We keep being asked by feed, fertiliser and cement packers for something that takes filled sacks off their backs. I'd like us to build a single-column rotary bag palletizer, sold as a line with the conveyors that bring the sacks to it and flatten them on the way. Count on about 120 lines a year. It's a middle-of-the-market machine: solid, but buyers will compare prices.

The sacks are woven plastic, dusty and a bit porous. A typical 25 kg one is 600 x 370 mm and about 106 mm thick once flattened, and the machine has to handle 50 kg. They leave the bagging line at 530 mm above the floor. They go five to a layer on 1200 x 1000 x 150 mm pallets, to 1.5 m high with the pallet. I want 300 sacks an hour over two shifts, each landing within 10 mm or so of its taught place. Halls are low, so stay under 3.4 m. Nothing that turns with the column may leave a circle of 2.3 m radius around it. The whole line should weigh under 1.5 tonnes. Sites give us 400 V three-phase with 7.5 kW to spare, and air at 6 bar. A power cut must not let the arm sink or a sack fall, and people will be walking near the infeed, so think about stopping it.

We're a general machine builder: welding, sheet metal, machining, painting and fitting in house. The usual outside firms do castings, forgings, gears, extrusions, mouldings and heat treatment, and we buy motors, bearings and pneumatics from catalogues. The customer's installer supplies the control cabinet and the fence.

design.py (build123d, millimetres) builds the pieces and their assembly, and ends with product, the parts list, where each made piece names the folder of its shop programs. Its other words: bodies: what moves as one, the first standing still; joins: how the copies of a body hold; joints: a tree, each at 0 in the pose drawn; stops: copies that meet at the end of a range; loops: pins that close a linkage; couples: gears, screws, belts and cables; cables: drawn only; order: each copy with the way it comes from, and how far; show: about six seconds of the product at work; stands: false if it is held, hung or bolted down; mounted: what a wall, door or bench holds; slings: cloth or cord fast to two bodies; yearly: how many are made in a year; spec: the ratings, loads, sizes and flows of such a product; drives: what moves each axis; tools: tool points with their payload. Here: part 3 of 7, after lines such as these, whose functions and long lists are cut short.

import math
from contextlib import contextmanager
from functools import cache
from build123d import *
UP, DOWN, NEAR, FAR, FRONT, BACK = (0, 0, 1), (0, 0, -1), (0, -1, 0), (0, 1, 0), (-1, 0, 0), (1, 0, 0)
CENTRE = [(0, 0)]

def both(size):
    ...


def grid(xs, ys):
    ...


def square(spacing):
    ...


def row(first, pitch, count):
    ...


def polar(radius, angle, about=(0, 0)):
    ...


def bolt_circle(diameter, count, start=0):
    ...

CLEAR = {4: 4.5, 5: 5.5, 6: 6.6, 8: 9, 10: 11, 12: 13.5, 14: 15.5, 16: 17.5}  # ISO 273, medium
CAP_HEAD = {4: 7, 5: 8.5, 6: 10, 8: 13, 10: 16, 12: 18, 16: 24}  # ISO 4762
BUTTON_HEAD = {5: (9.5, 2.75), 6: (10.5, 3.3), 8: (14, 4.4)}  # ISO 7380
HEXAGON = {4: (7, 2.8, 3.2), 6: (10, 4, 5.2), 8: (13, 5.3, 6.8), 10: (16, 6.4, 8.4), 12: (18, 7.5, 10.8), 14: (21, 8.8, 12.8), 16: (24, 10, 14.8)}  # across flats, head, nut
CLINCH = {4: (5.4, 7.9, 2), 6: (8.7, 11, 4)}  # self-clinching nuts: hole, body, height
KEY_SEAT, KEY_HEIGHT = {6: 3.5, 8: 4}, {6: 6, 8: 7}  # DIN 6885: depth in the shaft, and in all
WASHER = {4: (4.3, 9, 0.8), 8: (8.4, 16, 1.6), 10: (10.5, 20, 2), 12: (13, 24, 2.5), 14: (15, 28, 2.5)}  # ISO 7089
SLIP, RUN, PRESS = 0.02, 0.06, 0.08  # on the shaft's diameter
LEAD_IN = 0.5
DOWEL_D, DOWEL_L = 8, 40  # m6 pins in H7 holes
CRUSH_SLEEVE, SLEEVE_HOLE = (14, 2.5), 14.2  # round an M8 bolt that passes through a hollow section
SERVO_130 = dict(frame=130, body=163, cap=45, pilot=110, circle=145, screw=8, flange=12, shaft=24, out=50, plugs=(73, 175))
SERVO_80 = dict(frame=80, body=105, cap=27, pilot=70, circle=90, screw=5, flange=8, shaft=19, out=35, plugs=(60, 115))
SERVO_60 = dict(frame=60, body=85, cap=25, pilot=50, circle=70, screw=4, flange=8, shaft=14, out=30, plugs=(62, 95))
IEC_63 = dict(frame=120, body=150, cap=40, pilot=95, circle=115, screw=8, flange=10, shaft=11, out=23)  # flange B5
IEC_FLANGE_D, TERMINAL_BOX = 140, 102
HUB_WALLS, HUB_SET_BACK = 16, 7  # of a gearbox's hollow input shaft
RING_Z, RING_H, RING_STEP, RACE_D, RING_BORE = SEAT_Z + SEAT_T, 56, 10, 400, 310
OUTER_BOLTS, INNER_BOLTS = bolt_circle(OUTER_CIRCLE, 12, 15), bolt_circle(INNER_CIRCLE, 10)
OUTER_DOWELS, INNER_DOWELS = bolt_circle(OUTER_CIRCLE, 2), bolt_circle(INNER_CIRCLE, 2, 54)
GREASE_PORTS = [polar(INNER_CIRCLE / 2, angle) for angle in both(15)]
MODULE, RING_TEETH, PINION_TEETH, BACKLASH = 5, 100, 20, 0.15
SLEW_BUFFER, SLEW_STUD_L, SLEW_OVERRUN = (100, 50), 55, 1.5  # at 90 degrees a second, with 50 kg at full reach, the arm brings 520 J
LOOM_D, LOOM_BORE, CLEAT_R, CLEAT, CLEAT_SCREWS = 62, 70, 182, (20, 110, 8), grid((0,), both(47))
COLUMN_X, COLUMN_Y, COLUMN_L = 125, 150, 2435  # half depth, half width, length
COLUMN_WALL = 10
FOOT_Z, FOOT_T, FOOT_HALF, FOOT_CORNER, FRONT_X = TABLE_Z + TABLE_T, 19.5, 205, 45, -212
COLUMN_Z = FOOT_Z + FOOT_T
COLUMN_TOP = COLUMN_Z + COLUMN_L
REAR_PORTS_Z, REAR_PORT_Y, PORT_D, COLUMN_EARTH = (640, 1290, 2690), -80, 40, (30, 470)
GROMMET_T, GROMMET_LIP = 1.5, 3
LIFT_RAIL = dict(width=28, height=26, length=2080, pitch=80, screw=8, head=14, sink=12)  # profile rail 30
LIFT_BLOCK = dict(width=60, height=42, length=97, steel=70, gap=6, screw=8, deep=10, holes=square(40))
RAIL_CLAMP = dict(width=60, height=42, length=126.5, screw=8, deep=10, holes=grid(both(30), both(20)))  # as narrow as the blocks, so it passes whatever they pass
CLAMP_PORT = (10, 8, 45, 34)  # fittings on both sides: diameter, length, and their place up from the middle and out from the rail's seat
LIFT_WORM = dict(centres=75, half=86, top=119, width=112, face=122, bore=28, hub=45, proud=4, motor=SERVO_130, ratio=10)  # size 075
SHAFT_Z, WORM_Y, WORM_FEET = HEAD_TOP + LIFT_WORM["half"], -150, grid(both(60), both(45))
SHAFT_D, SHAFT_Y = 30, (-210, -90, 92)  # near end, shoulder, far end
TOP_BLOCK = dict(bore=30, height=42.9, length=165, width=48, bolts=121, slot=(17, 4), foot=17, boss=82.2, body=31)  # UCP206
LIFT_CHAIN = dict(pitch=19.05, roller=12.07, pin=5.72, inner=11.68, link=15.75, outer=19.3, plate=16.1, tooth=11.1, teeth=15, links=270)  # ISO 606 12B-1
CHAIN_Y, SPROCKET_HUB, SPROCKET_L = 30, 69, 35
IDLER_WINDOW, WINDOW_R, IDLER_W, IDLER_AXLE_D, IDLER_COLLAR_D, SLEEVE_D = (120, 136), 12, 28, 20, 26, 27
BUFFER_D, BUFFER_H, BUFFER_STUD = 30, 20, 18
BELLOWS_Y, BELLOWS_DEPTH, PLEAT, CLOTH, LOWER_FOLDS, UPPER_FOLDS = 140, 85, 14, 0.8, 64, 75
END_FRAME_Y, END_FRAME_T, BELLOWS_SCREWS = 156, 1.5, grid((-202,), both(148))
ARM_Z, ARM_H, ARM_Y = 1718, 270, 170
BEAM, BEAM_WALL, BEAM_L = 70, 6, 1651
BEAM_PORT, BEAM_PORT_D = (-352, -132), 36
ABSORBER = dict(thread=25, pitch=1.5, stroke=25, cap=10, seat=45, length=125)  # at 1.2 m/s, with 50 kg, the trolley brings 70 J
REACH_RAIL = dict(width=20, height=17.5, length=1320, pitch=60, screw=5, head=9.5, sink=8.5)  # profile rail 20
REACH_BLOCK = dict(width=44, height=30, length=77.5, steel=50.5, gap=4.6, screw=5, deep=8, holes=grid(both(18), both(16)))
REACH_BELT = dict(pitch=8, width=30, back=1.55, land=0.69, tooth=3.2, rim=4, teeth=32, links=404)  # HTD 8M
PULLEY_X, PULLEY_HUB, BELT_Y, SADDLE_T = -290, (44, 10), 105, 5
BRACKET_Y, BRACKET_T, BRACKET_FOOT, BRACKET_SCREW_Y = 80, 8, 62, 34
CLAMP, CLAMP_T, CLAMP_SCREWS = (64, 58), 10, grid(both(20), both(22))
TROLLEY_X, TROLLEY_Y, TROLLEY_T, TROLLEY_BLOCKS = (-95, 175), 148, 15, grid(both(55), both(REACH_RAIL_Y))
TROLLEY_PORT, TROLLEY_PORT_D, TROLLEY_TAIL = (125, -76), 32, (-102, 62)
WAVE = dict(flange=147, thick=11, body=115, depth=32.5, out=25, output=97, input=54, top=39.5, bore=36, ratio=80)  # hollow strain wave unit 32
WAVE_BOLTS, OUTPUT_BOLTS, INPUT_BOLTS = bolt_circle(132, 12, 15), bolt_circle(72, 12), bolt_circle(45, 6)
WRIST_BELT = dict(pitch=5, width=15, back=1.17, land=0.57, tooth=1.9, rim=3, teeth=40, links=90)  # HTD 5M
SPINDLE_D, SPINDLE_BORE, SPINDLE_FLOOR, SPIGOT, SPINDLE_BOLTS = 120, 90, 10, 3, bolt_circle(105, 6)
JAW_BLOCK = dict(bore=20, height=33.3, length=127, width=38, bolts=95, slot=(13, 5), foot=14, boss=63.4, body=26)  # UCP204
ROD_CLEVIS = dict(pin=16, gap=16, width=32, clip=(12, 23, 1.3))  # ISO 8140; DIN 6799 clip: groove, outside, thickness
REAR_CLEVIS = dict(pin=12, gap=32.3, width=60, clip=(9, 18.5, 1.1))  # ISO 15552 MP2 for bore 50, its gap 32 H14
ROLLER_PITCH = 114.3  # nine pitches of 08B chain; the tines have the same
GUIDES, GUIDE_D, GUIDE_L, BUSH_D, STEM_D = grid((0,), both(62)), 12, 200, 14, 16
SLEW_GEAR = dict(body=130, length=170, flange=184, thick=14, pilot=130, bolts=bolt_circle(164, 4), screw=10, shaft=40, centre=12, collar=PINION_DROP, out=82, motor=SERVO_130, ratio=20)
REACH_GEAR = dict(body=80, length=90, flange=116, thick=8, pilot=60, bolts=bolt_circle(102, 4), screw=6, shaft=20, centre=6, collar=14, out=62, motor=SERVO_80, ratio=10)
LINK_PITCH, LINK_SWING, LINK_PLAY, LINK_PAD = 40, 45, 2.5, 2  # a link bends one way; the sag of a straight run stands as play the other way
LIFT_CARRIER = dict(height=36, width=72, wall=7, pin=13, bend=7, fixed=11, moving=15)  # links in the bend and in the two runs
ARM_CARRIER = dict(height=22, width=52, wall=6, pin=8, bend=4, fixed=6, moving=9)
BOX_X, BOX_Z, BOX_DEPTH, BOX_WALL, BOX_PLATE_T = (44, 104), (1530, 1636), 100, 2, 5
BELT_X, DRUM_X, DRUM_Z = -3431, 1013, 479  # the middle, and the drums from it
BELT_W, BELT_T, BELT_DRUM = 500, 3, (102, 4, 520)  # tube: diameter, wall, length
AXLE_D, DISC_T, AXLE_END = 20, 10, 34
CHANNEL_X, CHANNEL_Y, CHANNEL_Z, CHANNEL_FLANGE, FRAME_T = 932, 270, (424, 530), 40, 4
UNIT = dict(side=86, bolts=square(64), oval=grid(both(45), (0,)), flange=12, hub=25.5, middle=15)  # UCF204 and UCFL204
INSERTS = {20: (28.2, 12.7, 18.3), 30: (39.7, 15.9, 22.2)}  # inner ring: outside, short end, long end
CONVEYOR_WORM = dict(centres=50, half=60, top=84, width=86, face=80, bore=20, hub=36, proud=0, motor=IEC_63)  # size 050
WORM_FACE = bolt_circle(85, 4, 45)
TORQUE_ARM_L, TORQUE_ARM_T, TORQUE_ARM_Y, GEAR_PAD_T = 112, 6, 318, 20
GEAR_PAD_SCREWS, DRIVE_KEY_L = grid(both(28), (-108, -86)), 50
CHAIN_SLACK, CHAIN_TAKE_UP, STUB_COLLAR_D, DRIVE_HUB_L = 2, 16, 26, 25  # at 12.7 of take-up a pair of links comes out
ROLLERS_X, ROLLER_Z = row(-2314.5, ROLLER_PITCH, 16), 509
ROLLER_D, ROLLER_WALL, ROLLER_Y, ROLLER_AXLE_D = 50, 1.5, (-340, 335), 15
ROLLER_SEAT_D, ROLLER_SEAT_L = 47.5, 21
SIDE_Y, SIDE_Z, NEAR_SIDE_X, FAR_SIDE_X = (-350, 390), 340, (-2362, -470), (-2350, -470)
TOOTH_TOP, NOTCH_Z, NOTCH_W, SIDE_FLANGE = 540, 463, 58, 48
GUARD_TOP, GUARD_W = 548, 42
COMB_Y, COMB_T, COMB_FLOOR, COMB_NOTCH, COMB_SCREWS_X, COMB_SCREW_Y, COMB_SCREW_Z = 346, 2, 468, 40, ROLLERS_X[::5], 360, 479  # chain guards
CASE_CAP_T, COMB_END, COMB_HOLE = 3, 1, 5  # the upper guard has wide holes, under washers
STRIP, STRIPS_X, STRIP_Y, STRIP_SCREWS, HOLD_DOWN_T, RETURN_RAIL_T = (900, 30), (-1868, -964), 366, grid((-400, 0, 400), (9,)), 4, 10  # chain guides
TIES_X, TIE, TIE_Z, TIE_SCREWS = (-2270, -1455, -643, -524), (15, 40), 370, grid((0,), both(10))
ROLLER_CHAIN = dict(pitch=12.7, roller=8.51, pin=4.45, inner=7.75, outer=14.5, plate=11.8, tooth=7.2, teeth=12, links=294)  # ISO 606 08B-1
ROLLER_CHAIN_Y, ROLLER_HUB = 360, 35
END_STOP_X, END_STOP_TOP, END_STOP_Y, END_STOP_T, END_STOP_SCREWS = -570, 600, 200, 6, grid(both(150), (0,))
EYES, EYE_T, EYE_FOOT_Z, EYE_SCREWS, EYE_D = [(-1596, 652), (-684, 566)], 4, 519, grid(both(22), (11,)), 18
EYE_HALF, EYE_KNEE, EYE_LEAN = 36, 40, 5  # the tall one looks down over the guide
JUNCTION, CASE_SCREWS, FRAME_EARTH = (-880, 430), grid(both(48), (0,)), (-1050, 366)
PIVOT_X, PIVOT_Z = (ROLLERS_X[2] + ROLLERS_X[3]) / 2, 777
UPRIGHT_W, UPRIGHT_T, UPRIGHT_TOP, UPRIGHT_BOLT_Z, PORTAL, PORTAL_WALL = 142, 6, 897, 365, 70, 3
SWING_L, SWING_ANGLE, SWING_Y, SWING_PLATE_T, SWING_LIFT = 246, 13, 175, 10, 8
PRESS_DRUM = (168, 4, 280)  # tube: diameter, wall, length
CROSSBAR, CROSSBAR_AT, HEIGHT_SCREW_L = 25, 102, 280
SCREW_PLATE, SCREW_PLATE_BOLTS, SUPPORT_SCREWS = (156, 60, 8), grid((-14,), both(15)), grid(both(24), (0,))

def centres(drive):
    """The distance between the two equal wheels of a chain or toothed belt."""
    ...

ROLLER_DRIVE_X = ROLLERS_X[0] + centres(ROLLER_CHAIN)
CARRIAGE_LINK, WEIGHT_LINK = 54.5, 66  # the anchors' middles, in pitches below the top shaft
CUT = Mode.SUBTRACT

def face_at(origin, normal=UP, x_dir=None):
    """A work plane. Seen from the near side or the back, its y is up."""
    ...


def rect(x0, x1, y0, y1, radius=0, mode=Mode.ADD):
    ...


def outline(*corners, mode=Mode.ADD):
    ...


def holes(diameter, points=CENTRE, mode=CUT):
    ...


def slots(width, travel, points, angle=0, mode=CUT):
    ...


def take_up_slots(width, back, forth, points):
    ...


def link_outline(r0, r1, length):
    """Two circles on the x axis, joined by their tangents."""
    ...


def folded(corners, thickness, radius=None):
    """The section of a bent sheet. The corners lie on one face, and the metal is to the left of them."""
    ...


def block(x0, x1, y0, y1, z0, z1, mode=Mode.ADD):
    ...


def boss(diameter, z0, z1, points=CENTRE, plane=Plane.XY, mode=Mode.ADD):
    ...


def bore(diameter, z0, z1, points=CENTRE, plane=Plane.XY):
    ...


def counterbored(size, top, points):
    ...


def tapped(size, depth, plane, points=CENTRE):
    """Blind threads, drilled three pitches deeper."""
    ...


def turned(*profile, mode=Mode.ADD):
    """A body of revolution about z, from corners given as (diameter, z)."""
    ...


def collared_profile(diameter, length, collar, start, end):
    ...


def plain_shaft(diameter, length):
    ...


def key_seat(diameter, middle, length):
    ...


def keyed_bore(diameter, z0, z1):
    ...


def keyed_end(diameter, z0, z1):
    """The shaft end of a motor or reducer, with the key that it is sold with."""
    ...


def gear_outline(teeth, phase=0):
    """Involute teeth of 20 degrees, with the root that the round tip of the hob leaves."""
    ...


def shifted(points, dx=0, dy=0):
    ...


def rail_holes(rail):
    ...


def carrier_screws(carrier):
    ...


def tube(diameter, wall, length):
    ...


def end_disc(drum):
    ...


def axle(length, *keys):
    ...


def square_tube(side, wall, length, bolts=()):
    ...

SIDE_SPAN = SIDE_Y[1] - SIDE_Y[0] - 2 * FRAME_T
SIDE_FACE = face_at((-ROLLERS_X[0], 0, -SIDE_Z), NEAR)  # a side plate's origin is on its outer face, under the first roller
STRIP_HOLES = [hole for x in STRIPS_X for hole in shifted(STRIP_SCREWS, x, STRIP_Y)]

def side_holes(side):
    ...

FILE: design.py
@cache
def make_drive_side():
    """Its upper flange covers the chain, and carries the strips that keep it on the sprockets."""
    top = GUARD_TOP - SIDE_Z
    with BuildPart() as plate:
        with BuildSketch(Plane.YZ.offset(FAR_SIDE_X[0] - ROLLERS_X[0])):
            folded([(-SIDE_FLANGE, 0), (0, 0), (0, top), (-GUARD_W, top)], FRAME_T)
        extrude(amount=FAR_SIDE_X[1] - FAR_SIDE_X[0])
        side_holes(1)
        with BuildSketch(SIDE_FACE):
            with Locations((ROLLER_DRIVE_X, ROLLER_Z)):
                take_up_slots(STUB_COLLAR_D + 6, CHAIN_SLACK, CHAIN_TAKE_UP, CENTRE)
                take_up_slots(CLEAR[8], CHAIN_SLACK, CHAIN_TAKE_UP, GEAR_PAD_SCREWS)
        extrude(amount=FRAME_T, mode=CUT)
        bore(4, *both(FRAME_T), [(x + dx, EYE_FOOT_Z + dz) for x, _ in EYES for dx, dz in EYE_SCREWS], SIDE_FACE)
        bore(4, *both(FRAME_T), shifted(CASE_SCREWS, *JUNCTION), SIDE_FACE)
        bore(CLEAR[8], *both(FRAME_T), [FRAME_EARTH], SIDE_FACE)
        bore(CLEAR[4], *both(FRAME_T), grid(COMB_SCREWS_X, (COMB_SCREW_Z,)), SIDE_FACE)
        bore(4, top - FRAME_T, top, shifted(grid(COMB_SCREWS_X, (COMB_SCREW_Y,)), -ROLLERS_X[0], -SIDE_Y[1]))
        bore(CLEAR[4], top - FRAME_T, top, shifted(STRIP_HOLES, -ROLLERS_X[0], -SIDE_Y[1]))
    return plate.part


def chain_guard(corners, hole, plane, across, floor_holes=()):
    """Two of these close round the rollers' hubs. The origin is on the first roller's axis."""
    with BuildPart() as guard:
        with BuildSketch(Plane.YZ.offset(FAR_SIDE_X[0] + COMB_END - ROLLERS_X[0])):
            folded(shifted(corners, -COMB_Y, -ROLLER_Z), COMB_T)
        extrude(amount=FAR_SIDE_X[1] - FAR_SIDE_X[0] - 2 * COMB_END)
        bore(COMB_NOTCH, 0, COMB_T, shifted(grid(ROLLERS_X, (0,)), -ROLLERS_X[0]), Plane.XZ)
        bore(hole, 0, COMB_T, shifted(grid(COMB_SCREWS_X, (across,)), -ROLLERS_X[0]), plane)
        if floor_holes:
            bore(CLEAR[4], -COMB_T, 0, shifted(floor_holes, -ROLLERS_X[0], -COMB_Y), Plane.XY.offset(COMB_FLOOR - ROLLER_Z))
    return guard.part


@cache
def make_upper_chain_guard():
    corners = [(COMB_Y, ROLLER_Z + 1), (COMB_Y, GUARD_TOP), (COMB_SCREW_Y + 10, GUARD_TOP)]
    return chain_guard(corners, COMB_HOLE, Plane.XY.offset(GUARD_TOP - ROLLER_Z), COMB_SCREW_Y - COMB_Y)


@cache
def make_lower_chain_guard():
    wall = SIDE_Y[1] - FRAME_T
    corners = [(wall - COMB_T, COMB_SCREW_Z + 9), (wall - COMB_T, COMB_FLOOR), (COMB_Y, COMB_FLOOR), (COMB_Y, ROLLER_Z - 1)]
    return chain_guard(corners, CLINCH[4][0], Plane.XZ.offset(COMB_Y - wall), COMB_SCREW_Z - ROLLER_Z, STRIP_HOLES)


@cache
def make_chain_case_cap():
    """Shuts an end of the chain's case. The origin is the drive side's upper corner."""
    with BuildPart() as cap:
        with BuildSketch():
            rect(COMB_Y - COMB_T - SIDE_Y[1], 0, COMB_FLOOR - COMB_T - GUARD_TOP, COMB_T, 3)
        extrude(amount=CASE_CAP_T)
    return cap.part


def chain_strip(thickness):
    """The link plates run 0.6 from it."""
    with BuildPart() as strip:
        with BuildSketch():
            RectangleRounded(*STRIP, 3)
            holes(CLEAR[4], STRIP_SCREWS)
        extrude(amount=thickness)
    return strip.part


@cache
def make_hold_down_strip():
    return chain_strip(HOLD_DOWN_T)


@cache
def make_return_rail():
    return chain_strip(RETURN_RAIL_T)


@cache
def make_gear_pad():
    with BuildPart() as pad:
        with BuildSketch():
            rect(-50, 50, -120, 50, 8)
            holes(AXLE_D + 24)
            holes(8, GEAR_PAD_SCREWS)
        extrude(amount=GEAR_PAD_T)
        counterbored(8, GEAR_PAD_T, WORM_FACE)
    return pad.part


ROLLER_WORM_Y = SIDE_Y[1] + GEAR_PAD_T + CONVEYOR_WORM["width"] / 2
STUB_Y = ROLLER_CHAIN_Y - 8
STUB_DRAW = 0.5  # the end washer draws the collar against the gearbox's hollow shaft
STUB_L, STUB_KEYS = ROLLER_WORM_Y + CONVEYOR_WORM["width"] / 2 - STUB_DRAW - STUB_Y, [(16, 20), (ROLLER_WORM_Y - STUB_Y, DRIVE_KEY_L)]
STUB_COLLAR = (ROLLER_CHAIN_Y - ROLLER_CHAIN["tooth"] / 2 + DRIVE_HUB_L - STUB_Y, SIDE_Y[1] + GEAR_PAD_T - STUB_Y)
STUB = collared_profile(AXLE_D - SLIP, STUB_L, STUB_COLLAR_D, *STUB_COLLAR)


@cache
def make_drive_stub():
    with BuildPart() as stub:
        turned((0, 0), *STUB, (0, STUB_L))
        for middle, length in STUB_KEYS:
            key_seat(AXLE_D, middle, length)
        tapped(6, 12, face_at((0, 0, STUB_L)))
    return stub.part


@cache
def make_cross_tie():
    with BuildPart() as tie:
        with BuildSketch():
            Rectangle(*TIE)
        extrude(amount=SIDE_SPAN)
        tapped(6, 14, face_at((0, 0, 0), DOWN), TIE_SCREWS)
        tapped(6, 14, face_at((0, 0, SIDE_SPAN)), TIE_SCREWS)
        tapped(8, 14, face_at((0, TIE[1] / 2, SIDE_Y[1] - FRAME_T), FAR, UP), END_STOP_SCREWS)
    return tie.part


END_STOP_HOLES = [(x - END_STOP_X, y) for x in TIES_X[-2:] for y, _ in END_STOP_SCREWS]


@cache
def make_end_stop():
    """Catches a bag that runs past the photocell."""
    with BuildPart() as stop:
        with BuildSketch():
            rect(*both(END_STOP_Y), 0, END_STOP_TOP - TIE_Z - TIE[1] / 2 - END_STOP_T)
            fillet(vertices().group_by(Axis.Y)[-1], 20)
        extrude(amount=END_STOP_T)
    return stop.part


@cache
def make_end_stop_foot():
    """Spans the last two cross ties. The origin is under the stop's face."""
    with BuildPart() as foot:
        with BuildSketch():
            rect(END_STOP_HOLES[0][0] - 16, END_STOP_HOLES[-1][0] + 16, *both(END_STOP_Y), 6)
            holes(CLEAR[8], END_STOP_HOLES)
        extrude(amount=END_STOP_T)
    return foot.part


ROLLER_L, ROLLER_BORE = ROLLER_Y[1] - ROLLER_Y[0], ROLLER_D - 2 * ROLLER_WALL
NEAR_SEAT = [(ROLLER_SEAT_D + 2 * LEAD_IN, 0), (ROLLER_SEAT_D, LEAD_IN), (ROLLER_SEAT_D, ROLLER_SEAT_L), (ROLLER_BORE, ROLLER_SEAT_L + LEAD_IN)]
FAR_SEAT = [(diameter, ROLLER_L - z) for diameter, z in NEAR_SEAT]


@cache
def make_roller_tube():
    with BuildPart() as shell:
        turned((ROLLER_D, 0), (ROLLER_D, ROLLER_L), *FAR_SEAT, *NEAR_SEAT[::-1])
    return shell.part


@cache
def make_roller_axle():
    with BuildPart() as shaft:
        with BuildSketch():
            Circle(ROLLER_AXLE_D / 2)
        extrude(amount=SIDE_SPAN)
        tapped(8, 18, face_at((0, 0, 0), DOWN))
        tapped(8, 18, face_at((0, 0, SIDE_SPAN)))
    return shaft.part


def eye_head(lean):
    return Pos(0, EYE_KNEE) * Rot(-lean, 0, 0) * Pos(0, -EYE_KNEE)


def eye_bracket(height, lean):
    with BuildPart() as bracket:
        with BuildSketch(Plane.YZ):
            folded([(0, 0), *[(EYE_KNEE, 0)] * (lean > 0), polar(height, -lean, (EYE_KNEE, 0))], EYE_T)
        extrude(amount=EYE_HALF, both=True)
        with BuildSketch(Plane(eye_head(lean))):
            side = [(EYE_HALF, -20), (EYE_HALF, height / 2), (14, height + 18)]
            outline(*side, *[(-x, y) for x, y in side[::-1]])
            fillet(vertices(), 8)
            holes(EYE_D, [(0, height)])  # M18 x 1
        extrude(amount=4 * EYE_T, both=True, mode=Mode.INTERSECT)
        bore(CLEAR[4], 0, EYE_T, EYE_SCREWS)
    return bracket.part


@cache
def make_tall_eye_bracket():
    return eye_bracket(EYES[0][1] - EYE_FOOT_Z, EYE_LEAN)


@cache
def make_short_eye_bracket():
    return eye_bracket(EYES[1][1] - EYE_FOOT_Z, 0)


# ======== Flattener

@cache
def make_upright():
    """The origin is the pivot."""
    x = UPRIGHT_W / 2
    with BuildPart() as upright:
        with BuildSketch():
            with Locations((0, -PIVOT_Z)):
                outline((-x, SIDE_Z + 2), (x, SIDE_Z + 2), (x, ROLLER_Z), (PORTAL / 2, UPRIGHT_TOP), (-PORTAL / 2, UPRIGHT_TOP), (-x, ROLLER_Z))
                holes(CLEAR[8], grid(both(ROLLER_PITCH / 2), (UPRIGHT_BOLT_Z, ROLLER_Z)))
            holes(AXLE_D + 2)
            holes(6, SUPPORT_SCREWS)
        extrude(amount=UPRIGHT_T)
    return upright.part


@cache
def make_portal_beam():
    return square_tube(PORTAL, PORTAL_WALL, SIDE_Y[1] - SIDE_Y[0], shifted(SCREW_PLATE_BOLTS, 0, -SIDE_Y[0]))


@cache
def make_portal_sleeve():
    return tube(*CRUSH_SLEEVE, PORTAL - PORTAL_WALL)


HEIGHT_SCREW = polar(CROSSBAR_AT, -SWING_ANGLE)  # its foot, from the pivot: x, z


@cache
def make_screw_plate():
    length, width, thickness = SCREW_PLATE
    with BuildPart() as plate:
        with BuildSketch():
            rect(-PORTAL / 2, length - PORTAL / 2, *both(width / 2), 8)
            slots(CLEAR[12], 22, [(HEIGHT_SCREW[0] - 11, 0)])  # the screw leans as the roller rises
            holes(CLEAR[8], SCREW_PLATE_BOLTS)
        extrude(amount=thickness)
    return plate.part


@cache
def make_flattener_arm():
    half = UNIT["side"] / 2
    with BuildPart() as arm:
        with BuildSketch():
            outline((-60, -28), (SWING_L - half, -half), (SWING_L + half, -half), (SWING_L + half, half), (SWING_L - half, half), (-60, 28))
            fillet(vertices(), 6)
            holes(AXLE_D + 12, grid((0, SWING_L), (0,)))
            holes(10, UNIT["oval"] + shifted(UNIT["bolts"], SWING_L))
            holes(CLEAR[10], [(CROSSBAR_AT, 0)])
        extrude(amount=SWING_PLATE_T)
    return arm.part


@cache
def make_crossbar():
    with BuildPart() as bar:
        with BuildSketch():
            Rectangle(CROSSBAR, CROSSBAR)
        extrude(amount=SWING_Y, both=True)
        bore(12, *both(CROSSBAR), plane=Plane.XZ)
        for way in (UP, DOWN):
            tapped(10, 20, face_at((0, 0, way[2] * SWING_Y), way))
    return bar.part


PIVOT_Y = (SIDE_Y[0] - UPRIGHT_T - 20, SIDE_Y[1] + UPRIGHT_T + 20)
PRESS_AXLE_Y = SWING_Y + SWING_PLATE_T + AXLE_END


@cache
def make_pivot_axle():
    return axle(PIVOT_Y[1] - PIVOT_Y[0])


@cache
def make_flattener_axle():
    return axle(2 * PRESS_AXLE_Y)


@cache
def make_flattener_shell():
    return tube(*PRESS_DRUM)


@cache
def make_flattener_disc():
    return end_disc(PRESS_DRUM)


# ======== Bought: fasteners

def hexagon(flats, z0, z1, mode=Mode.ADD):
    with BuildSketch(Plane.XY.offset(z0)) as section:
        RegularPolygon(flats / 2, 6, major_radius=False)
    extrude(section.sketch, z1 - z0, mode=mode)


@cache
def make_cap_screw(size, length):
    with BuildPart() as screw:
        boss(size, -length, 0)
        boss(CAP_HEAD[size], 0, size)
        hexagon(0.8 * size, size / 2, size, CUT)
    return screw.part


@cache
def make_button_screw(size, length):
    head, height = BUTTON_HEAD[size]
    with BuildPart() as screw:
        turned((0, -length), (size, -length), (size, 0), (head, 0), (head, height / 4), (size, height), (0, height))
        hexagon(0.6 * size, height / 3, height, CUT)
    return screw.part

@cache
def make_hex_bolt(size, length):
    with BuildPart() as screw:
        boss(size, -length, 0)
        hexagon(HEXAGON[size][0], 0, HEXAGON[size][1])
    return screw.part


@cache
def make_set_screw(size, length):
    with BuildPart() as screw:
        turned((0, -length), (0.8 * size, -length), (size, size / 10 - length), (size, 0), (0, 0))
        hexagon(size / 2, -0.4 * size, 0, CUT)
    return screw.part


@cache
def make_threaded_rod(size, length):
    with BuildPart() as rod:
        boss(size, -length, 0)
    return rod.part


@cache
def make_nut(size):
    flats, _, height = HEXAGON[size]
    with BuildPart() as nut:
        hexagon(flats, 0, height)
        bore(size, 0, height)
    return nut.part


@cache
def make_lock_nut(size):
    flats, _, height = HEXAGON[size]
    top = height + max(0.3 * size, 1.8)
    with BuildPart() as nut:
        add(make_nut(size))
        turned((size, height), (0.94 * flats, height), (0.8 * flats, top), (size, top))
    return nut.part


@cache
def make_clinch_nut(size):
    hole, body, height = CLINCH[size]
    with BuildPart() as nut:
        turned((size, -0.9), (hole, -0.9), (hole, 0), (body, 0), (body, height), (size, height))
    return nut.part


WELD_NUT_H = 6.5


@cache
def make_weld_nut():
    with BuildPart() as nut:
        with BuildSketch():
            RectangleRounded(14, 14, 1)
            holes(8)
        extrude(amount=WELD_NUT_H)
    return nut.part


@cache
def make_washer(size):
    inside, outside, thickness = WASHER[size]
    return tube(outside, (outside - inside) / 2, thickness)


END_WASHER = (25, 9.3, 1.5)


@cache
def make_end_washer():
    return tube(*END_WASHER)


@cache
def make_dowel():
    with BuildPart() as dowel:
        plain_shaft(DOWEL_D, DOWEL_L)
    return dowel.part


@cache
def make_key(width, length):
    with BuildPart() as key:
        with BuildSketch():
            SlotOverall(length - 0.2, width - SLIP)
        extrude(amount=KEY_HEIGHT[width])
    return key.part


def clip_z(clevis):
    return -clevis["width"] - 0.2 - clevis["clip"][2]


def headed_pin(clevis):
    groove, _, thickness = clevis["clip"]
    head, shank, low, end = clevis["pin"] + 6, clevis["pin"] - RUN, clip_z(clevis), -clevis["width"] - 6
    high = low + thickness + 0.05
    with BuildPart() as pin:
        turned((0, 4), (head, 4), (head, 0), (shank, 0), (shank, high), (groove, high), (groove, low), (shank, low), (shank, end + 1), (shank - 2, end), (0, end))
    return pin.part


def e_clip(groove, outside, thickness):
    with BuildPart() as clip:
        with BuildSketch():
            Circle(outside / 2)
            holes(groove)
            rect(0, outside, *both(0.425 * groove), mode=CUT)
        extrude(amount=thickness)
    return clip.part


@cache
def make_clevis_pin():
    return headed_pin(ROD_CLEVIS)


@cache
def make_e_clip():
    return e_clip(*ROD_CLEVIS["clip"])


@cache
def make_rear_pin():
    return headed_pin(REAR_CLEVIS)


@cache
def make_rear_clip():
    return e_clip(*REAR_CLEVIS["clip"])


NIPPLE_THREAD, NIPPLE_HEAD = 5.5, [(6, 3), (4.9, 4.4), (4.9, 5.8), (6.5, 6.8), (6.5, 7.9), (3.2, 10.5)]  # DIN 71412 A


@cache
def nipple_head():
    foot, top = NIPPLE_HEAD[0][1], NIPPLE_HEAD[-1][1]
    with BuildPart() as head:
        with BuildSketch():
            RegularPolygon(3.5, 6, major_radius=False, rotation=30)
        extrude(amount=foot)
        turned((0, foot), *NIPPLE_HEAD, (0, top))
    return head.part


@cache
def make_grease_nipple():
    foot, top = NIPPLE_HEAD[0][1], NIPPLE_HEAD[-1][1]
    with BuildPart() as nipple:
        boss(6, -NIPPLE_THREAD, 0)
        chamfer(edges().group_by(Axis.Z)[0], 0.6)
        add(nipple_head())
        bore(2.5, -NIPPLE_THREAD, foot)
        bore(2, top - 0.5, top)
        with Locations((0, 0, top - 0.9)):
            Sphere(0.9)  # the ball that closes it
    return nipple.part


SLEW_BUFFER_THREAD = (12, 18, face_at((0, 0, 0), DOWN), CENTRE)


@cache
def make_slew_buffer():
    with BuildPart() as buffer:
        boss(SLEW_BUFFER[0], 0, SLEW_BUFFER[1])
        fillet(edges().sort_by(Axis.Z)[-1], 6)
        through_thread(*SLEW_BUFFER_THREAD)
    return buffer.part


@cache
def make_shock_absorber():
    """The origin is the face of its cap."""
    with BuildPart() as absorber:
        boss(22, -ABSORBER["cap"], 0)
        boss(8, -ABSORBER["length"], 0)
        boss(ABSORBER["thread"], -ABSORBER["length"], -ABSORBER["cap"] - ABSORBER["stroke"])
        hexagon(32, -ABSORBER["seat"], 8 - ABSORBER["seat"])
    return absorber.part


@cache
def make_buffer():
    with BuildPart() as buffer:
        boss(BUFFER_D, 0, BUFFER_H)
        fillet(edges().sort_by(Axis.Z)[-1], 2)
        boss(8, -BUFFER_STUD, 0)
    return buffer.part


FOOT_D, FOOT_STUD = 80, (32, 132)


@cache
def make_levelling_foot():
    with BuildPart() as foot:
        turned((0, 0), (FOOT_D, 0), (FOOT_D, 6), (30, 18), (16, 22), (16, FOOT_STUD[1]), (0, FOOT_STUD[1]))
        hexagon(19, 22, FOOT_STUD[0])
    return foot.part


# ======== Bought: bearings and guides

def journal(diameter, z0, z1):
    """The turning part of a unit, within a bore of these sizes."""
    boss(diameter - RUN, z0 + RUN / 2, z1 - RUN / 2)


BALL_ROW = 6
RING_RACE = (RACE_D + 20, 20, 36)


@cache
def make_ring_gear():
    with BuildPart() as ring:
        with BuildSketch():
            gear_outline(RING_TEETH, 180 / RING_TEETH)
            holes(RACE_D)
        extrude(amount=RING_H - RING_STEP)
        bore(*RING_RACE)
        counterbored(12, RING_H - RING_STEP, OUTER_BOLTS)
        bore(DOWEL_D, 0, DOWEL_L / 2 + 2, OUTER_DOWELS)
    return ring.part


RING_THREADS = (12, 28, face_at((0, 0, RING_H)), INNER_BOLTS)


@cache
def make_inner_ring():
    with BuildPart() as ring:
        boss(RACE_D - RUN, RING_STEP, RING_H)
        journal(*RING_RACE)
        bore(RING_BORE, 0, RING_H)
        tapped(*RING_THREADS)
        bore(DOWEL_D, RING_H - DOWEL_L / 2, RING_H, INNER_DOWELS)
        bore(4, RING_H / 2 - 3, RING_H, GREASE_PORTS)
        for x, y in GREASE_PORTS:  # on to the race
            bore(3, 0, RACE_D, plane=face_at((x, y, RING_H / 2), (x, y, 0), UP))
    return ring.part


def rail_section(rail, play=0, mode=Mode.ADD):
    w, h = rail["width"] / 2 + play, rail["height"]
    side = [(w, 0), (w, 0.35 * h), (w - 0.15 * h, 0.5 * h), (w - 0.15 * h, 0.6 * h), (w, 0.75 * h), (w, 0.9 * h + play), (w - 0.1 * h, h + play)]
    outline(*side, *[(-y, z) for y, z in side[::-1]], mode=mode)


def profile_rail(rail):
    with BuildPart() as bar:
        with BuildSketch(Plane.YZ):
            rail_section(rail)
        extrude(amount=rail["length"])
        with Locations(*[(x, 0, rail["height"]) for x in rail_holes(rail)]):
            CounterBoreHole(CLEAR[rail["screw"]] / 2, rail["head"] / 2, rail["sink"])
    return bar.part


def runner_threads(runner):
    return runner["screw"], runner["deep"], face_at((0, 0, runner["height"])), runner["holes"]


def runner_block(runner, rail):
    with BuildPart() as body:
        for length, inset in ((runner["steel"], 0), (runner["length"], 1)):  # the block, and its wipers
            with BuildSketch(Plane.YZ):
                rect(*both(runner["width"] / 2 - inset), runner["gap"], runner["height"] - inset)
                rail_section(rail, RUN / 2, CUT)
            extrude(amount=length / 2, both=True)
        tapped(*runner_threads(runner))
        with Locations(face_at((runner["length"] / 2, 0, (rail["height"] + runner["height"]) / 2), BACK, UP)):
            add(nipple_head())
    return body.part


@cache
def make_lift_rail():
    return profile_rail(LIFT_RAIL)


@cache
def make_lift_block():
    return runner_block(LIFT_BLOCK, LIFT_RAIL)


@cache
def make_rail_clamp():
    """Springs close it on the rail, and air opens it. Its fittings on both sides let one clamp feed the other."""
    diameter, length, up, out = CLAMP_PORT
    with BuildPart() as body:
        with BuildSketch(Plane.YZ):
            rect(*both(RAIL_CLAMP["width"] / 2), LIFT_BLOCK["gap"], RAIL_CLAMP["height"])
            rail_section(LIFT_RAIL, RUN / 2, CUT)
        extrude(amount=RAIL_CLAMP["length"] / 2, both=True)
        boss(diameter, *both(RAIL_CLAMP["width"] / 2 + length), plane=face_at((up, 0, out), FAR))
        tapped(*runner_threads(RAIL_CLAMP))
    return body.part


@cache
def make_reach_rail():
    return profile_rail(REACH_RAIL)


@cache
def make_reach_block():
    return runner_block(REACH_BLOCK, REACH_RAIL)


def set_thread(size, inside, outside, z):
    """A radial thread through a hub, a quarter turn from the keyway."""
    return size, (outside - inside) / 2 + 1, face_at((0, outside / 2, z), FAR), CENTRE


def through_thread(size, depth, plane, points):
    bore(size, -depth, 0, points, plane)


def insert_thread(diameter):
    outside, _, long_end = INSERTS[diameter]
    return set_thread(6, diameter, outside, long_end - 4.5)


def bearing_insert(diameter):
    outside, short_end, long_end = INSERTS[diameter]
    with BuildPart() as ring:
        boss(outside - RUN, -short_end, long_end)
        journal(outside + BALL_ROW, *both(BALL_ROW / 2))
        bore(diameter, -short_end, long_end)
        through_thread(*insert_thread(diameter))
    return ring.part


def raceway(diameter, z):
    bore(diameter, z - 50, z + 50)
    bore(diameter + BALL_ROW, z - BALL_ROW / 2, z + BALL_ROW / 2)
    for side in (-1, 1):  # the seals lie deeper than the housing's faces
        bore(diameter + 14, z + side * 8, z + side * 50)


@cache
def make_small_insert():
    return bearing_insert(AXLE_D)


@cache
def make_large_insert():
    return bearing_insert(SHAFT_D)


def pillow_block(size):
    """The origin is the middle of the bearing; the foot is toward -y."""
    base, top = -size["height"], size["foot"] - size["height"]
    with BuildPart() as housing:
        with BuildSketch(face_at((0, base, 0), FAR)):
            RectangleRounded(size["length"], size["width"], 8)
            slots(*size["slot"], grid(both(size["bolts"] / 2), (0,)))
        extrude(amount=size["foot"])
        with BuildSketch():
            Circle(size["boss"] / 2)
            rect(*both(size["boss"] / 2), top, 0)
        extrude(amount=size["body"] / 2, both=True)
        raceway(INSERTS[size["bore"]][0], 0)
    return housing.part


@cache
def make_top_pillow_block():
    return pillow_block(TOP_BLOCK)


@cache
def make_jaw_pillow_block():
    return pillow_block(JAW_BLOCK)


def flange_hub():
    turned((0, 0), (60, 0), (60, UNIT["flange"]), (54, UNIT["hub"]), (0, UNIT["hub"]))
    raceway(INSERTS[AXLE_D][0], UNIT["middle"])


@cache
def make_square_flange_unit():
    with BuildPart() as housing:
        with BuildSketch():
            RectangleRounded(UNIT["side"], UNIT["side"], 11)
            holes(12, UNIT["bolts"])
        extrude(amount=UNIT["flange"])
        flange_hub()
    return housing.part


@cache
def make_oval_flange_unit():
    with BuildPart() as housing:
        with BuildSketch():
            link_outline(31, 11.5, UNIT["oval"][1][0])
            mirror(about=Plane.YZ)
            holes(12, UNIT["oval"])
        extrude(amount=UNIT["flange"])
        flange_hub()
    return housing.part


SUPPORT_T, SUPPORT_THREAD = 8, set_thread(6, AXLE_D, 34, 14)


@cache
def make_shaft_support():
    with BuildPart() as support:
        with BuildSketch():
            link_outline(22, 9, SUPPORT_SCREWS[1][0])
            mirror(about=Plane.YZ)
            holes(CLEAR[6], SUPPORT_SCREWS)
        extrude(amount=SUPPORT_T)
        boss(34, 0, 20)
        bore(AXLE_D, 0, 20)
        through_thread(*SUPPORT_THREAD)
    return support.part


@cache
def make_guide_bush():
    with BuildPart() as bush:
        turned((GUIDE_D, -11), (BUSH_D - 0.4, -11), (BUSH_D + 0.05, -10.4), (BUSH_D + 0.05, 0), (20, 0), (20, 1), (GUIDE_D, 1))
    return bush.part


# ======== Bought: motors and gearboxes

def motor_bolts(motor):
    return bolt_circle(motor["circle"], 4, 45)


def plug_reach(motor):
    return 0.8 * motor["frame"] - 1


def rotor_room(motor):
    return motor["frame"] / 2, 2 * motor["flange"], motor["body"] - motor["flange"]


def servo_case(motor):
    """The flange face is z = 0, the shaft points to -z, and the two plugs to -y."""
    frame, end = motor["frame"], motor["body"] + motor["cap"]
    with BuildPart() as case:
        boss(0.85 * frame, 0, end)  # encoder cap
        fillet(edges().sort_by(Axis.Z)[-1], frame / 7)
        with BuildSketch():
            RectangleRounded(frame, frame, frame / 16)
            holes(CLEAR[motor["screw"]], motor_bolts(motor))
        extrude(amount=motor["flange"])
        for inset, z0, z1 in ((1, 0, 1), (0, 0, 0.2), (0, 0.72, 1)):  # stator, and the two end shields
            with BuildSketch(Plane.XY.offset(z0 * motor["body"])):
                Rectangle(frame - 2 * inset, frame - 2 * inset)
                with Locations(*square(2 * motor_bolts(motor)[0][0] - CAP_HEAD[motor["screw"]] - 2 + frame)):
                    RectangleRounded(frame, frame, motor["screw"], mode=CUT)
            extrude(amount=(z1 - z0) * motor["body"])
        boss(motor["pilot"] - SLIP, -3, 0)
        for z, diameter in zip(motor["plugs"], (frame / 4.5, frame / 5.5)):
            boss(diameter, 0, plug_reach(motor), [(0, z)], Plane.XZ)
        bore(motor["shaft"], -3, motor["body"])
        bore(*rotor_room(motor))
    return case.part


def motor_rotor(motor):
    with BuildPart() as rotor:
        keyed_end(motor["shaft"], -motor["out"], 0)
        journal(motor["shaft"], -1, motor["body"])
        journal(*rotor_room(motor))
    return rotor.part


@cache
def make_slew_motor():
    return servo_case(SERVO_130)


@cache
def make_slew_rotor():
    return motor_rotor(SERVO_130)


@cache
def make_lift_motor():
    return servo_case(SERVO_130)


@cache
def make_lift_rotor():
    return motor_rotor(SERVO_130)


@cache
def make_reach_motor():
    return servo_case(SERVO_80)


@cache
def make_reach_rotor():
    return motor_rotor(SERVO_80)


@cache
def make_wrist_motor():
    return servo_case(SERVO_60)


@cache
def make_wrist_rotor():
    return motor_rotor(SERVO_60)


GLAND = (TERMINAL_BOX - 20, 50, 72)


@cache
def make_conveyor_motor():
    """Its terminal box is toward +x."""
    frame, body = IEC_63["frame"], IEC_63["body"]
    with BuildPart() as case:
        boss(IEC_FLANGE_D, 0, IEC_63["flange"])
        boss(IEC_63["pilot"] - SLIP, -3, body)
        with BuildSketch(Plane.XY.offset(24)):
            with PolarLocations(0, 2, angular_range=180):
                for y in row(-27, 9, 7):  # fins
                    rect(*both(frame / 2), y - 1.5, y + 1.5)
        extrude(amount=body - 38)
        boss(frame, body - 14, body)
        with BuildSketch(Plane.YZ.offset(40)):
            rect(-33, 33, 36, 108, 8)
        extrude(amount=TERMINAL_BOX - 40)
        chamfer(faces().sort_by(Axis.X)[-1].edges(), 5)
        boss(20, -GLAND[1], 0, [GLAND[::2]], Plane.XZ)
        bore(CLEAR[IEC_63["screw"]], 0, IEC_63["flange"], motor_bolts(IEC_63))
        bore(IEC_63["shaft"], -3, body)
        bore(*rotor_room(IEC_63))
    return case.part


@cache
def make_fan_cowl():
    frame, z0, z1 = IEC_63["frame"] - 4, IEC_63["body"], IEC_63["body"] + IEC_63["cap"]
    with BuildPart() as cowl:
        turned((frame, z0), (frame, z1 - 10), (frame - 16, z1), (0, z1), (0, z1 - 2), (frame - 18, z1 - 2), (frame - 4, z1 - 11), (frame - 4, z0))
        bore(9, z1 - 2, z1, bolt_circle(74, 16) + bolt_circle(46, 10))
    return cowl.part


@cache
def make_conveyor_rotor():
    return motor_rotor(IEC_63)


def motor_threads(motor, face):
    return motor["screw"], 2 * motor["screw"], face, motor_bolts(motor)


def input_hub(motor, length):
    """A gearbox's input shaft, in the coordinates of its motor."""
    with BuildPart() as hub:
        journal(motor["shaft"] + HUB_WALLS, -length, -HUB_SET_BACK)
        keyed_bore(motor["shaft"], -motor["out"], 0)
    return hub.part


def input_room(motor, length, face):
    bore(motor["pilot"], -4, 0, plane=face)
    bore(motor["shaft"] + HUB_WALLS - 6, -HUB_SET_BACK, 0, plane=face)
    bore(motor["shaft"] + HUB_WALLS, -length, -HUB_SET_BACK, plane=face)
    through_thread(*motor_threads(motor, face))


def sun_length(gear):
    return gear["motor"]["out"] + 10


def carrier_room(gear):
    return 0.75 * gear["body"], gear["thick"], gear["length"] - sun_length(gear)


def planetary_case(gear):
    """The flange face is z = 0, and the output points to -z."""
    frame, top = gear["motor"]["frame"], gear["length"]
    with BuildPart() as case:
        boss(gear["pilot"] - SLIP, -gear["thick"], 0)
        boss(gear["flange"], 0, gear["thick"])
        boss(gear["body"] - 2, 0, top)
        with BuildSketch(Plane.XY.offset(top)):
            RectangleRounded(frame, frame, frame / 16)
        extrude(amount=-top / 4)
        bore(CLEAR[gear["screw"]], 0, gear["thick"], gear["bolts"])
        bore(gear["shaft"] + 10, *both(gear["thick"]))
        bore(*carrier_room(gear))
        input_room(gear["motor"], sun_length(gear), face_at((0, 0, top)))
    return case.part


def output_thread(gear):
    return gear["centre"], 2.5 * gear["centre"], face_at((0, 0, -gear["out"]), DOWN), CENTRE


def planetary_output(gear):
    with BuildPart() as carrier:
        keyed_end(gear["shaft"], -gear["out"], -gear["collar"])
        boss(gear["shaft"] + 10 - RUN, -gear["collar"], gear["thick"] + 1)
        journal(*carrier_room(gear))
        tapped(*output_thread(gear))
    return carrier.part


@cache
def make_slew_reducer():
    return planetary_case(SLEW_GEAR)


@cache
def make_slew_reducer_output():
    return planetary_output(SLEW_GEAR)


@cache
def make_slew_reducer_input():
    return input_hub(SERVO_130, sun_length(SLEW_GEAR))


@cache
def make_reach_reducer():
    return planetary_case(REACH_GEAR)


@cache
def make_reach_reducer_output():
    return planetary_output(REACH_GEAR)


@cache
def make_reach_reducer_input():
    return input_hub(SERVO_80, sun_length(REACH_GEAR))


def worm_face(gear):
    return face_at((gear["face"], gear["centres"], 0), BACK, DOWN)


def worm_length(gear):
    return gear["face"] + gear["half"] - 12


def wheel_room(gear):
    return 2 * gear["centres"] - gear["motor"]["shaft"] - HUB_WALLS + 8, *both(gear["width"] / 8)


def worm_housing(gear):
    """The output axis is z. The worm lies along x, above it."""
    half, top, z, rim = gear["half"], gear["top"], gear["width"] / 2, gear["half"] / 12
    with BuildSketch() as side:
        rect(-half, half, -half, top, rim)
    extrude(side.sketch, z - 2, both=True)
    for way in (-1, 1):
        with BuildSketch(Plane.XY.offset(way * z)) as pockets:
            rect(rim - half, half - rim, rim - half, top - rim, 3)
            Rectangle(1.75 * half, 1.75 * half, rotation=45, mode=CUT)
            for y in row(top - 3.2 * rim, -2.2 * rim, 3):  # cooling fins
                rect(-half, half, y, y + rim / 2, mode=CUT)
        extrude(pockets.sketch, -way * 5, mode=CUT)
    boss(1.65 * half, -z, z)
    boss(0.75 * half, -gear["face"] - half - 3, 0, plane=worm_face(gear))
    bore(gear["hub"], -z, z)
    bore(*wheel_room(gear))


def worm_wheel(gear):
    z = gear["width"] / 2 + gear["proud"]
    with BuildPart() as wheel:
        boss(gear["hub"] - RUN, -z, z)
        journal(*wheel_room(gear))
        Torus(gear["centres"], (gear["motor"]["shaft"] + HUB_WALLS) / 2 + 0.2, mode=CUT)  # its throat
        keyed_bore(gear["bore"], -z, z)
    return wheel.part


WORM_FOOT_THREADS = (10, 18, face_at((0, -LIFT_WORM["half"], 0), NEAR), WORM_FEET)
WORM_SEAL = (72, (72 - LIFT_WORM["hub"]) / 2, 8)


@cache
def make_lift_gearbox():
    z, frame = LIFT_WORM["width"] / 2, SERVO_130["frame"]
    with BuildPart() as case:
        worm_housing(LIFT_WORM)
        with BuildSketch(worm_face(LIFT_WORM)):
            RectangleRounded(frame + 4, frame + 4, 10)
        extrude(amount=-2 * SERVO_130["screw"])
        input_room(SERVO_130, worm_length(LIFT_WORM), worm_face(LIFT_WORM))
        for way in (-1, 1):
            bore(WORM_SEAL[0], way * z, way * (z - WORM_SEAL[2]))
            bore(8, way * z, way * (z - 14), bolt_circle(115, 8))
            bore(11, way * z, way * (z - 9), square(124))
        through_thread(*WORM_FOOT_THREADS)
    return case.part


@cache
def make_gearbox_seal():
    return tube(*WORM_SEAL)


@cache
def make_lift_worm_wheel():
    return worm_wheel(LIFT_WORM)


@cache
def make_lift_worm():
    return input_hub(SERVO_130, worm_length(LIFT_WORM))


WORM_FACE_THREADS = [(8, 12, face_at((0, 0, way[2] * CONVEYOR_WORM["width"] / 2), way), WORM_FACE) for way in (UP, DOWN)]


@cache
def make_conveyor_gearbox():
    with BuildPart() as case:
        worm_housing(CONVEYOR_WORM)
        boss(IEC_FLANGE_D, -2 * IEC_63["screw"], 0, plane=worm_face(CONVEYOR_WORM))
        input_room(IEC_63, worm_length(CONVEYOR_WORM), worm_face(CONVEYOR_WORM))
        for threads in WORM_FACE_THREADS:
            through_thread(*threads)
    return case.part


@cache
def make_conveyor_worm_wheel():
    return worm_wheel(CONVEYOR_WORM)


@cache
def make_conveyor_worm():
    return input_hub(IEC_63, worm_length(CONVEYOR_WORM))


WAVE_CUP, WAVE_RACE, WAVE_CAM = (WAVE["output"], -WAVE["out"], 24), (WAVE["output"] + 10, -18, -8), (80, 8, 24)
WAVE_OUTPUT_THREADS = (5, 7.5, face_at((0, 0, -WAVE["out"]), DOWN), OUTPUT_BOLTS)
WAVE_INPUT_THREADS = (4, 4.5, face_at((0, 0, WAVE["top"])), INPUT_BOLTS)


@cache
def make_wave_housing():
    """Its flange seats on z = 0, under the trolley plate."""
    with BuildPart() as housing:
        boss(WAVE["flange"], -WAVE["thick"], 0)
        boss(WAVE["body"] - SLIP, SPIGOT + 1 - WAVE["out"], WAVE["depth"])
        bore(CLEAR[5], -WAVE["thick"], 0, WAVE_BOLTS)
        bore(WAVE["input"], 0, WAVE["depth"])
        bore(*WAVE_CUP)
        bore(*WAVE_RACE)
    return housing.part


@cache
def make_flexspline():
    with BuildPart() as cup:
        boss(WAVE["output"] - RUN, -WAVE["out"], WAVE_CUP[2] - 1)
        journal(*WAVE_RACE)
        bore(*WAVE_CAM)
        bore(WAVE["bore"], *WAVE_CUP[1:])
        tapped(*WAVE_OUTPUT_THREADS)
    return cup.part


@cache
def make_wave_generator():
    with BuildPart() as cam:
        journal(*WAVE_CAM)
        boss(WAVE["input"] - RUN, WAVE_CAM[1] + 1, WAVE["top"])
        bore(WAVE["bore"], 0, WAVE["top"])
        tapped(*WAVE_INPUT_THREADS)
    return cam.part


# ======== Bought: chains and belts

def pitch_radius(chain):
    return chain["pitch"] / 2 / math.sin(math.pi / chain["teeth"])


def sprocket_plate(chain, z=0):
    """ISO 606 teeth, with a gap on +x. Each flank is an arc about the next roller."""
    step, seat = 360 / chain["teeth"], chain["roller"] / 2 + 0.1
    flank, chord = chain["pitch"] - seat, 90 + step / 2

    def on_flank(angle, side, rise):
        return polar(flank, angle + side * (chord + 180 + rise), polar(pitch_radius(chain), angle + side * step))

    with BuildSketch(Plane.XY.offset(z)) as teeth:
        with BuildLine():
            for angle in row(0, step, chain["teeth"]):
                ThreePointArc(on_flank(angle, -1, 0), polar(pitch_radius(chain) - seat, angle), on_flank(angle, 1, 0))
                for side in (-1, 1):
                    ThreePointArc(*[on_flank(angle, side, rise) for rise in (0, 15, 30)])
                Line(on_flank(angle, 1, 30), on_flank(angle + step, -1, 30))
        make_face()
    extrude(teeth.sketch, chain["tooth"] / 2, both=True)


def sprocket(chain, diameter, hub, length, thread):
    z = -chain["tooth"] / 2
    with BuildPart() as wheel:
        sprocket_plate(chain)
        boss(hub, z, z + length)
        keyed_bore(diameter, z, z + length)
        through_thread(*thread)
    return wheel.part


TOP_SPROCKET_THREAD, DRIVE_SPROCKET_THREAD = set_thread(8, SHAFT_D, SPROCKET_HUB, 19), set_thread(6, AXLE_D, ROLLER_HUB, 14)


@cache
def make_top_sprocket():
    return sprocket(LIFT_CHAIN, SHAFT_D, SPROCKET_HUB, SPROCKET_L, TOP_SPROCKET_THREAD)


@cache
def make_drive_sprocket():
    return sprocket(ROLLER_CHAIN, AXLE_D, ROLLER_HUB, DRIVE_HUB_L, DRIVE_SPROCKET_THREAD)


def idler_sleeve(diameter, z0, z1):
    """The inner rings of an idler's bearings, with their spacer."""
    with BuildPart() as sleeve:
        boss(SLEEVE_D - RUN, z0, z1)
        journal(SLEEVE_D + BALL_ROW, *both(BALL_ROW / 2))
        bore(diameter, z0, z1)
    return sleeve.part


@cache
def make_idler_sprocket():
    with BuildPart() as wheel:
        sprocket_plate(LIFT_CHAIN)
        boss(SPROCKET_HUB, *both(IDLER_W / 2 - 2))
        raceway(SLEEVE_D, 0)
    return wheel.part


@cache
def make_sprocket_sleeve():
    return idler_sleeve(IDLER_AXLE_D, *both(IDLER_W / 2))


def chain_pin(chain, k):
    """The first wheel is at the origin and the second on +x; pin 0 starts the run on the -y side."""
    radius, run, wrap = pitch_radius(chain), centres(chain) / chain["pitch"], chain["teeth"] / 2
    if k < run:
        return k * chain["pitch"], -radius
    if k < run + wrap:
        return polar(radius, 180 * (k - run) / wrap - 90, (centres(chain), 0))
    if k < 2 * run + wrap:
        return (2 * run + wrap - k) * chain["pitch"], radius
    return polar(radius, 180 * (k - 2 * run - wrap) / wrap + 90)


def endless(span, inside, outside):
    with Locations((span / 2, 0)):
        SlotCenterToCenter(span, 2 * outside)
        SlotCenterToCenter(span, 2 * inside, mode=CUT)


def roller_chain(chain, anchors=()):
    """Each anchor is named by the first of its two pins; there only the connecting links' pins and outer plates remain."""
    radius, plate, half, eyes = pitch_radius(chain), chain["plate"] / 2, chain["outer"] / 2, [k + step for k in anchors for step in (0, 1)]
    with BuildPart() as loop:
        with BuildSketch(Plane.XY.offset(chain["inner"] / 2), Plane.XY.offset(-half)):
            endless(centres(chain), radius - plate, radius + plate)
        extrude(amount=half - chain["inner"] / 2)
        for x, y in [chain_pin(chain, k + 0.5) for k in anchors]:
            with Locations((x, y)):
                Box(3 * chain["pitch"] - chain["plate"], chain["plate"] + 2, chain["link"], mode=CUT)
        if eyes:
            boss(chain["pin"], -half, half, [chain_pin(chain, k) for k in eyes])
        boss(chain["roller"], *both(chain["inner"] / 2), [chain_pin(chain, k) for k in range(chain["links"]) if k not in eyes])
    return loop.part


@cache
def make_lift_chain():
    rear = LIFT_CHAIN["links"] - LIFT_CHAIN["teeth"] / 2 - WEIGHT_LINK
    return roller_chain(LIFT_CHAIN, (CARRIAGE_LINK - 0.5, rear - 0.5))


@cache
def make_roller_chain():
    return roller_chain(ROLLER_CHAIN)


def pulley_diameter(belt):
    return belt["pitch"] * belt["teeth"] / math.pi - 2 * belt["land"]


def pulley_half(belt):
    return belt["width"] / 2 + belt["rim"]


def pulley_rim(belt, flanges=(-1, 1)):
    diameter, half = pulley_diameter(belt), pulley_half(belt)
    with BuildSketch() as teeth:
        Circle(diameter / 2)
        holes(0.6 * belt["pitch"], bolt_circle(diameter + 0.6 * belt["pitch"] - 2 * belt["tooth"], belt["teeth"]))
    extrude(teeth.sketch, half, both=True)
    for side in flanges:
        boss(diameter + belt["pitch"] + 1, side * half, side * (half - 2))


REACH_PULLEY_THREAD = set_thread(6, REACH_GEAR["shaft"], PULLEY_HUB[0], pulley_half(REACH_BELT) + PULLEY_HUB[1] / 2)
MOTOR_PULLEY_THREAD = set_thread(5, SERVO_60["shaft"], pulley_diameter(WRIST_BELT), 0)


@cache
def make_reach_pulley():
    half = pulley_half(REACH_BELT)
    with BuildPart() as pulley:
        pulley_rim(REACH_BELT)
        boss(PULLEY_HUB[0], half, half + PULLEY_HUB[1])
        keyed_bore(REACH_GEAR["shaft"], -half, half + PULLEY_HUB[1])
        through_thread(*REACH_PULLEY_THREAD)
    return pulley.part


@cache
def make_tip_pulley():
    with BuildPart() as pulley:
        pulley_rim(REACH_BELT)
        raceway(SLEEVE_D, 0)
    return pulley.part


TIP_SLEEVE = (BRACKET_Y - BELT_Y, pulley_half(REACH_BELT) + 1)


@cache
def make_pulley_sleeve():
    return idler_sleeve(12.2, *TIP_SLEEVE)


@cache
def make_motor_pulley():
    with BuildPart() as pulley:
        pulley_rim(WRIST_BELT)
        keyed_bore(SERVO_60["shaft"], *both(pulley_half(WRIST_BELT)))
        through_thread(*MOTOR_PULLEY_THREAD)
    return pulley.part


@cache
def make_wave_pulley():
    with BuildPart() as pulley:
        pulley_rim(WRIST_BELT, flanges=())
        bore(WAVE["bore"], *both(pulley_half(WRIST_BELT)))
        bore(CLEAR[4], *both(pulley_half(WRIST_BELT)), INPUT_BOLTS)
    return pulley.part


def flat_loop(span, diameter, thickness, width):
    with BuildPart() as loop:
        with BuildSketch():
            endless(span, diameter / 2, diameter / 2 + thickness)
        extrude(amount=width / 2, both=True)
    return loop.part


def toothed_belt(belt):
    return flat_loop(centres(belt), pulley_diameter(belt), belt["land"] + belt["back"], belt["width"])


@cache
def make_reach_belt():
    return toothed_belt(REACH_BELT)


@cache
def make_wrist_belt():
    return toothed_belt(WRIST_BELT)


@cache
def make_conveyor_belt():
    return flat_loop(2 * DRUM_X, BELT_DRUM[0], BELT_T, BELT_W)


@cache
def make_belt_clamp():
    with BuildPart() as plate:
        with BuildSketch():
            Rectangle(*CLAMP)
            holes(CLEAR[6], CLAMP_SCREWS)
        extrude(amount=CLAMP_T)
    return plate.part


def roller_head(nose):
    """The origin is the end of the tube. The nose runs close to the side plate."""
    seat, axle_hole = ROLLER_SEAT_D + PRESS, ROLLER_AXLE_D + 0.1
    turned((axle_hole, -20), (seat - 2, -20), (seat, -18), (seat, 0), (ROLLER_D, 0), (ROLLER_D, 3), (ROLLER_HUB, 3), (ROLLER_HUB, nose - 2), (22, nose - 0.5), (axle_hole, nose - 0.5))
    bore(axle_hole, 0, nose)


@cache
def make_bearing_head():
    with BuildPart() as head:
        roller_head(ROLLER_Y[0] - SIDE_Y[0] - FRAME_T)
    return head.part


@cache
def make_sprocket_head():
    with BuildPart() as head:
        sprocket_plate(ROLLER_CHAIN, ROLLER_CHAIN_Y - ROLLER_Y[1])
        roller_head(SIDE_Y[1] - FRAME_T - ROLLER_Y[1])
    return head.part


# ======== Bought: cable chains and bellows

def link_threads(carrier):
    return 4, 10, face_at((LINK_PITCH / 2, -carrier["height"] / 2 - LINK_PAD, 0), NEAR), grid((0,), carrier_screws(carrier))


def mounting_pad(carrier):
    y = -carrier["height"] / 2
    block(LINK_PITCH / 2 - 7, LINK_PITCH / 2 + 7, y - LINK_PAD, y, *both(carrier["width"] / 2))


def carrier_link(carrier, pegs):
    """It turns about the origin, and the next link about its other end. The chain bends toward +y."""
    r, z, leaf, play = carrier["height"] / 2, carrier["width"] / 2, carrier["wall"] / 2, 0.3
    relief, pin = r * math.sin(math.radians(LINK_SWING + LINK_PLAY)), carrier["pin"]
    for side in (-1, 1):
        with BuildSketch(Plane.XY.offset(side * z)) as outer:
            rect(relief, LINK_PITCH, -r, r)
            holes(2 * r, [(LINK_PITCH, 0)], Mode.ADD)
            holes(2 * (r + play))
            holes(pin + play, [(LINK_PITCH, 0)])
        extrude(outer.sketch, -side * leaf)
        with BuildSketch(Plane.XY.offset(side * (z - leaf - play / 2))) as inner:
            rect(0, LINK_PITCH - relief, -r, r)
            Circle(r)
            holes(2 * (r + play), [(LINK_PITCH, 0)])
        extrude(inner.sketch, -side * leaf)
        boss(pin, side * z, side * (z - 2 * leaf - play / 2), mode=Mode.ADD if pegs else CUT)
        for y in both(r):
            block(LINK_PITCH / 2 - 4, LINK_PITCH / 2 + 4, y, y - math.copysign(9, y), side * z, side * (z - 2 * leaf))
        block(LINK_PITCH / 2 - 7, LINK_PITCH / 2 + 7, side * r, side * (r - 3), -z, z)  # cross bars


@cache
def make_lift_link():
    with BuildPart() as link:
        carrier_link(LIFT_CARRIER, False)
    return link.part


@cache
def make_lift_end_link():
    with BuildPart() as link:
        carrier_link(LIFT_CARRIER, False)
        mounting_pad(LIFT_CARRIER)
        through_thread(*link_threads(LIFT_CARRIER))
    return link.part


@cache
def make_link_pin():
    with BuildPart() as pin:
        boss(LIFT_CARRIER["pin"], -LIFT_CARRIER["wall"], 0.5)
    return pin.part


@cache
def make_arm_link():
    with BuildPart() as link:
        carrier_link(ARM_CARRIER, True)
    return link.part


@cache
def make_arm_end_link():
    with BuildPart() as link:
        carrier_link(ARM_CARRIER, True)
        mounting_pad(ARM_CARRIER)
        through_thread(*link_threads(ARM_CARRIER))
    return link.part


@cache
def make_arm_foot_link():
    with BuildPart() as link:
        carrier_link(ARM_CARRIER, True)
        mounting_pad(ARM_CARRIER)
        through_thread(CLEAR[4], ARM_CARRIER["height"] + LINK_PAD, *link_threads(ARM_CARRIER)[2:])
    return link.part


def bellows(height, folds):
    """Three-sided and pleated. The origin is on the column's face."""
    with BuildPart() as cover:
        for k in range(2 * folds + 1):
            x, y = k % 2 * PLEAT - BELLOWS_DEPTH - 1, BELLOWS_Y - k % 2 * PLEAT
            with BuildSketch(Plane.XY.offset(END_FRAME_T + (height - 2 * END_FRAME_T) * k / folds / 2)):
                outline((-1, y), (x, y), (x, -y), (-1, -y), (-1, CLOTH - y), (x + CLOTH, CLOTH - y), (x + CLOTH, y - CLOTH), (-1, y - CLOTH))
        loft(ruled=True)
        with BuildSketch(Plane.XY, Plane.XY.offset(height - END_FRAME_T)):
            rect(-BELLOWS_DEPTH - 2, -0.5, *both(END_FRAME_Y))
            rect(PLEAT - BELLOWS_DEPTH, 0, *both(BELLOWS_Y - PLEAT), mode=CUT)
            holes(CLEAR[5], shifted(BELLOWS_SCREWS, COLUMN_X))
        extrude(amount=END_FRAME_T)
    return cover.part


@cache
def make_lower_bellows():
    return bellows(ARM_Z - COLUMN_Z, LOWER_FOLDS)


@cache
def make_upper_bellows():
    return bellows(COLUMN_TOP - ARM_Z - ARM_H, UPPER_FOLDS)


def grommet(hole, wall):
    with BuildPart() as ring:
        boss(hole, 0, wall)
        for z in (-GROMMET_T, wall):
            boss(hole + 2 * GROMMET_LIP, z, z + GROMMET_T)
        bore(hole - 2 * GROMMET_T, -GROMMET_T, wall + GROMMET_T)
    return ring.part


@cache
def make_column_grommet():
    return grommet(PORT_D, COLUMN_WALL)


@cache
def make_box_grommet():
    return grommet(PORT_D, COLUMN_WALL + BOX_PLATE_T + BOX_WALL)


@cache
def make_beam_grommet():
    return grommet(BEAM_PORT_D, BEAM_WALL)


@cache
def make_trolley_grommet():
    return grommet(TROLLEY_PORT_D, TROLLEY_T)


@cache
def make_loom_grommet():
    return grommet(LOOM_BORE, FOOT_T)
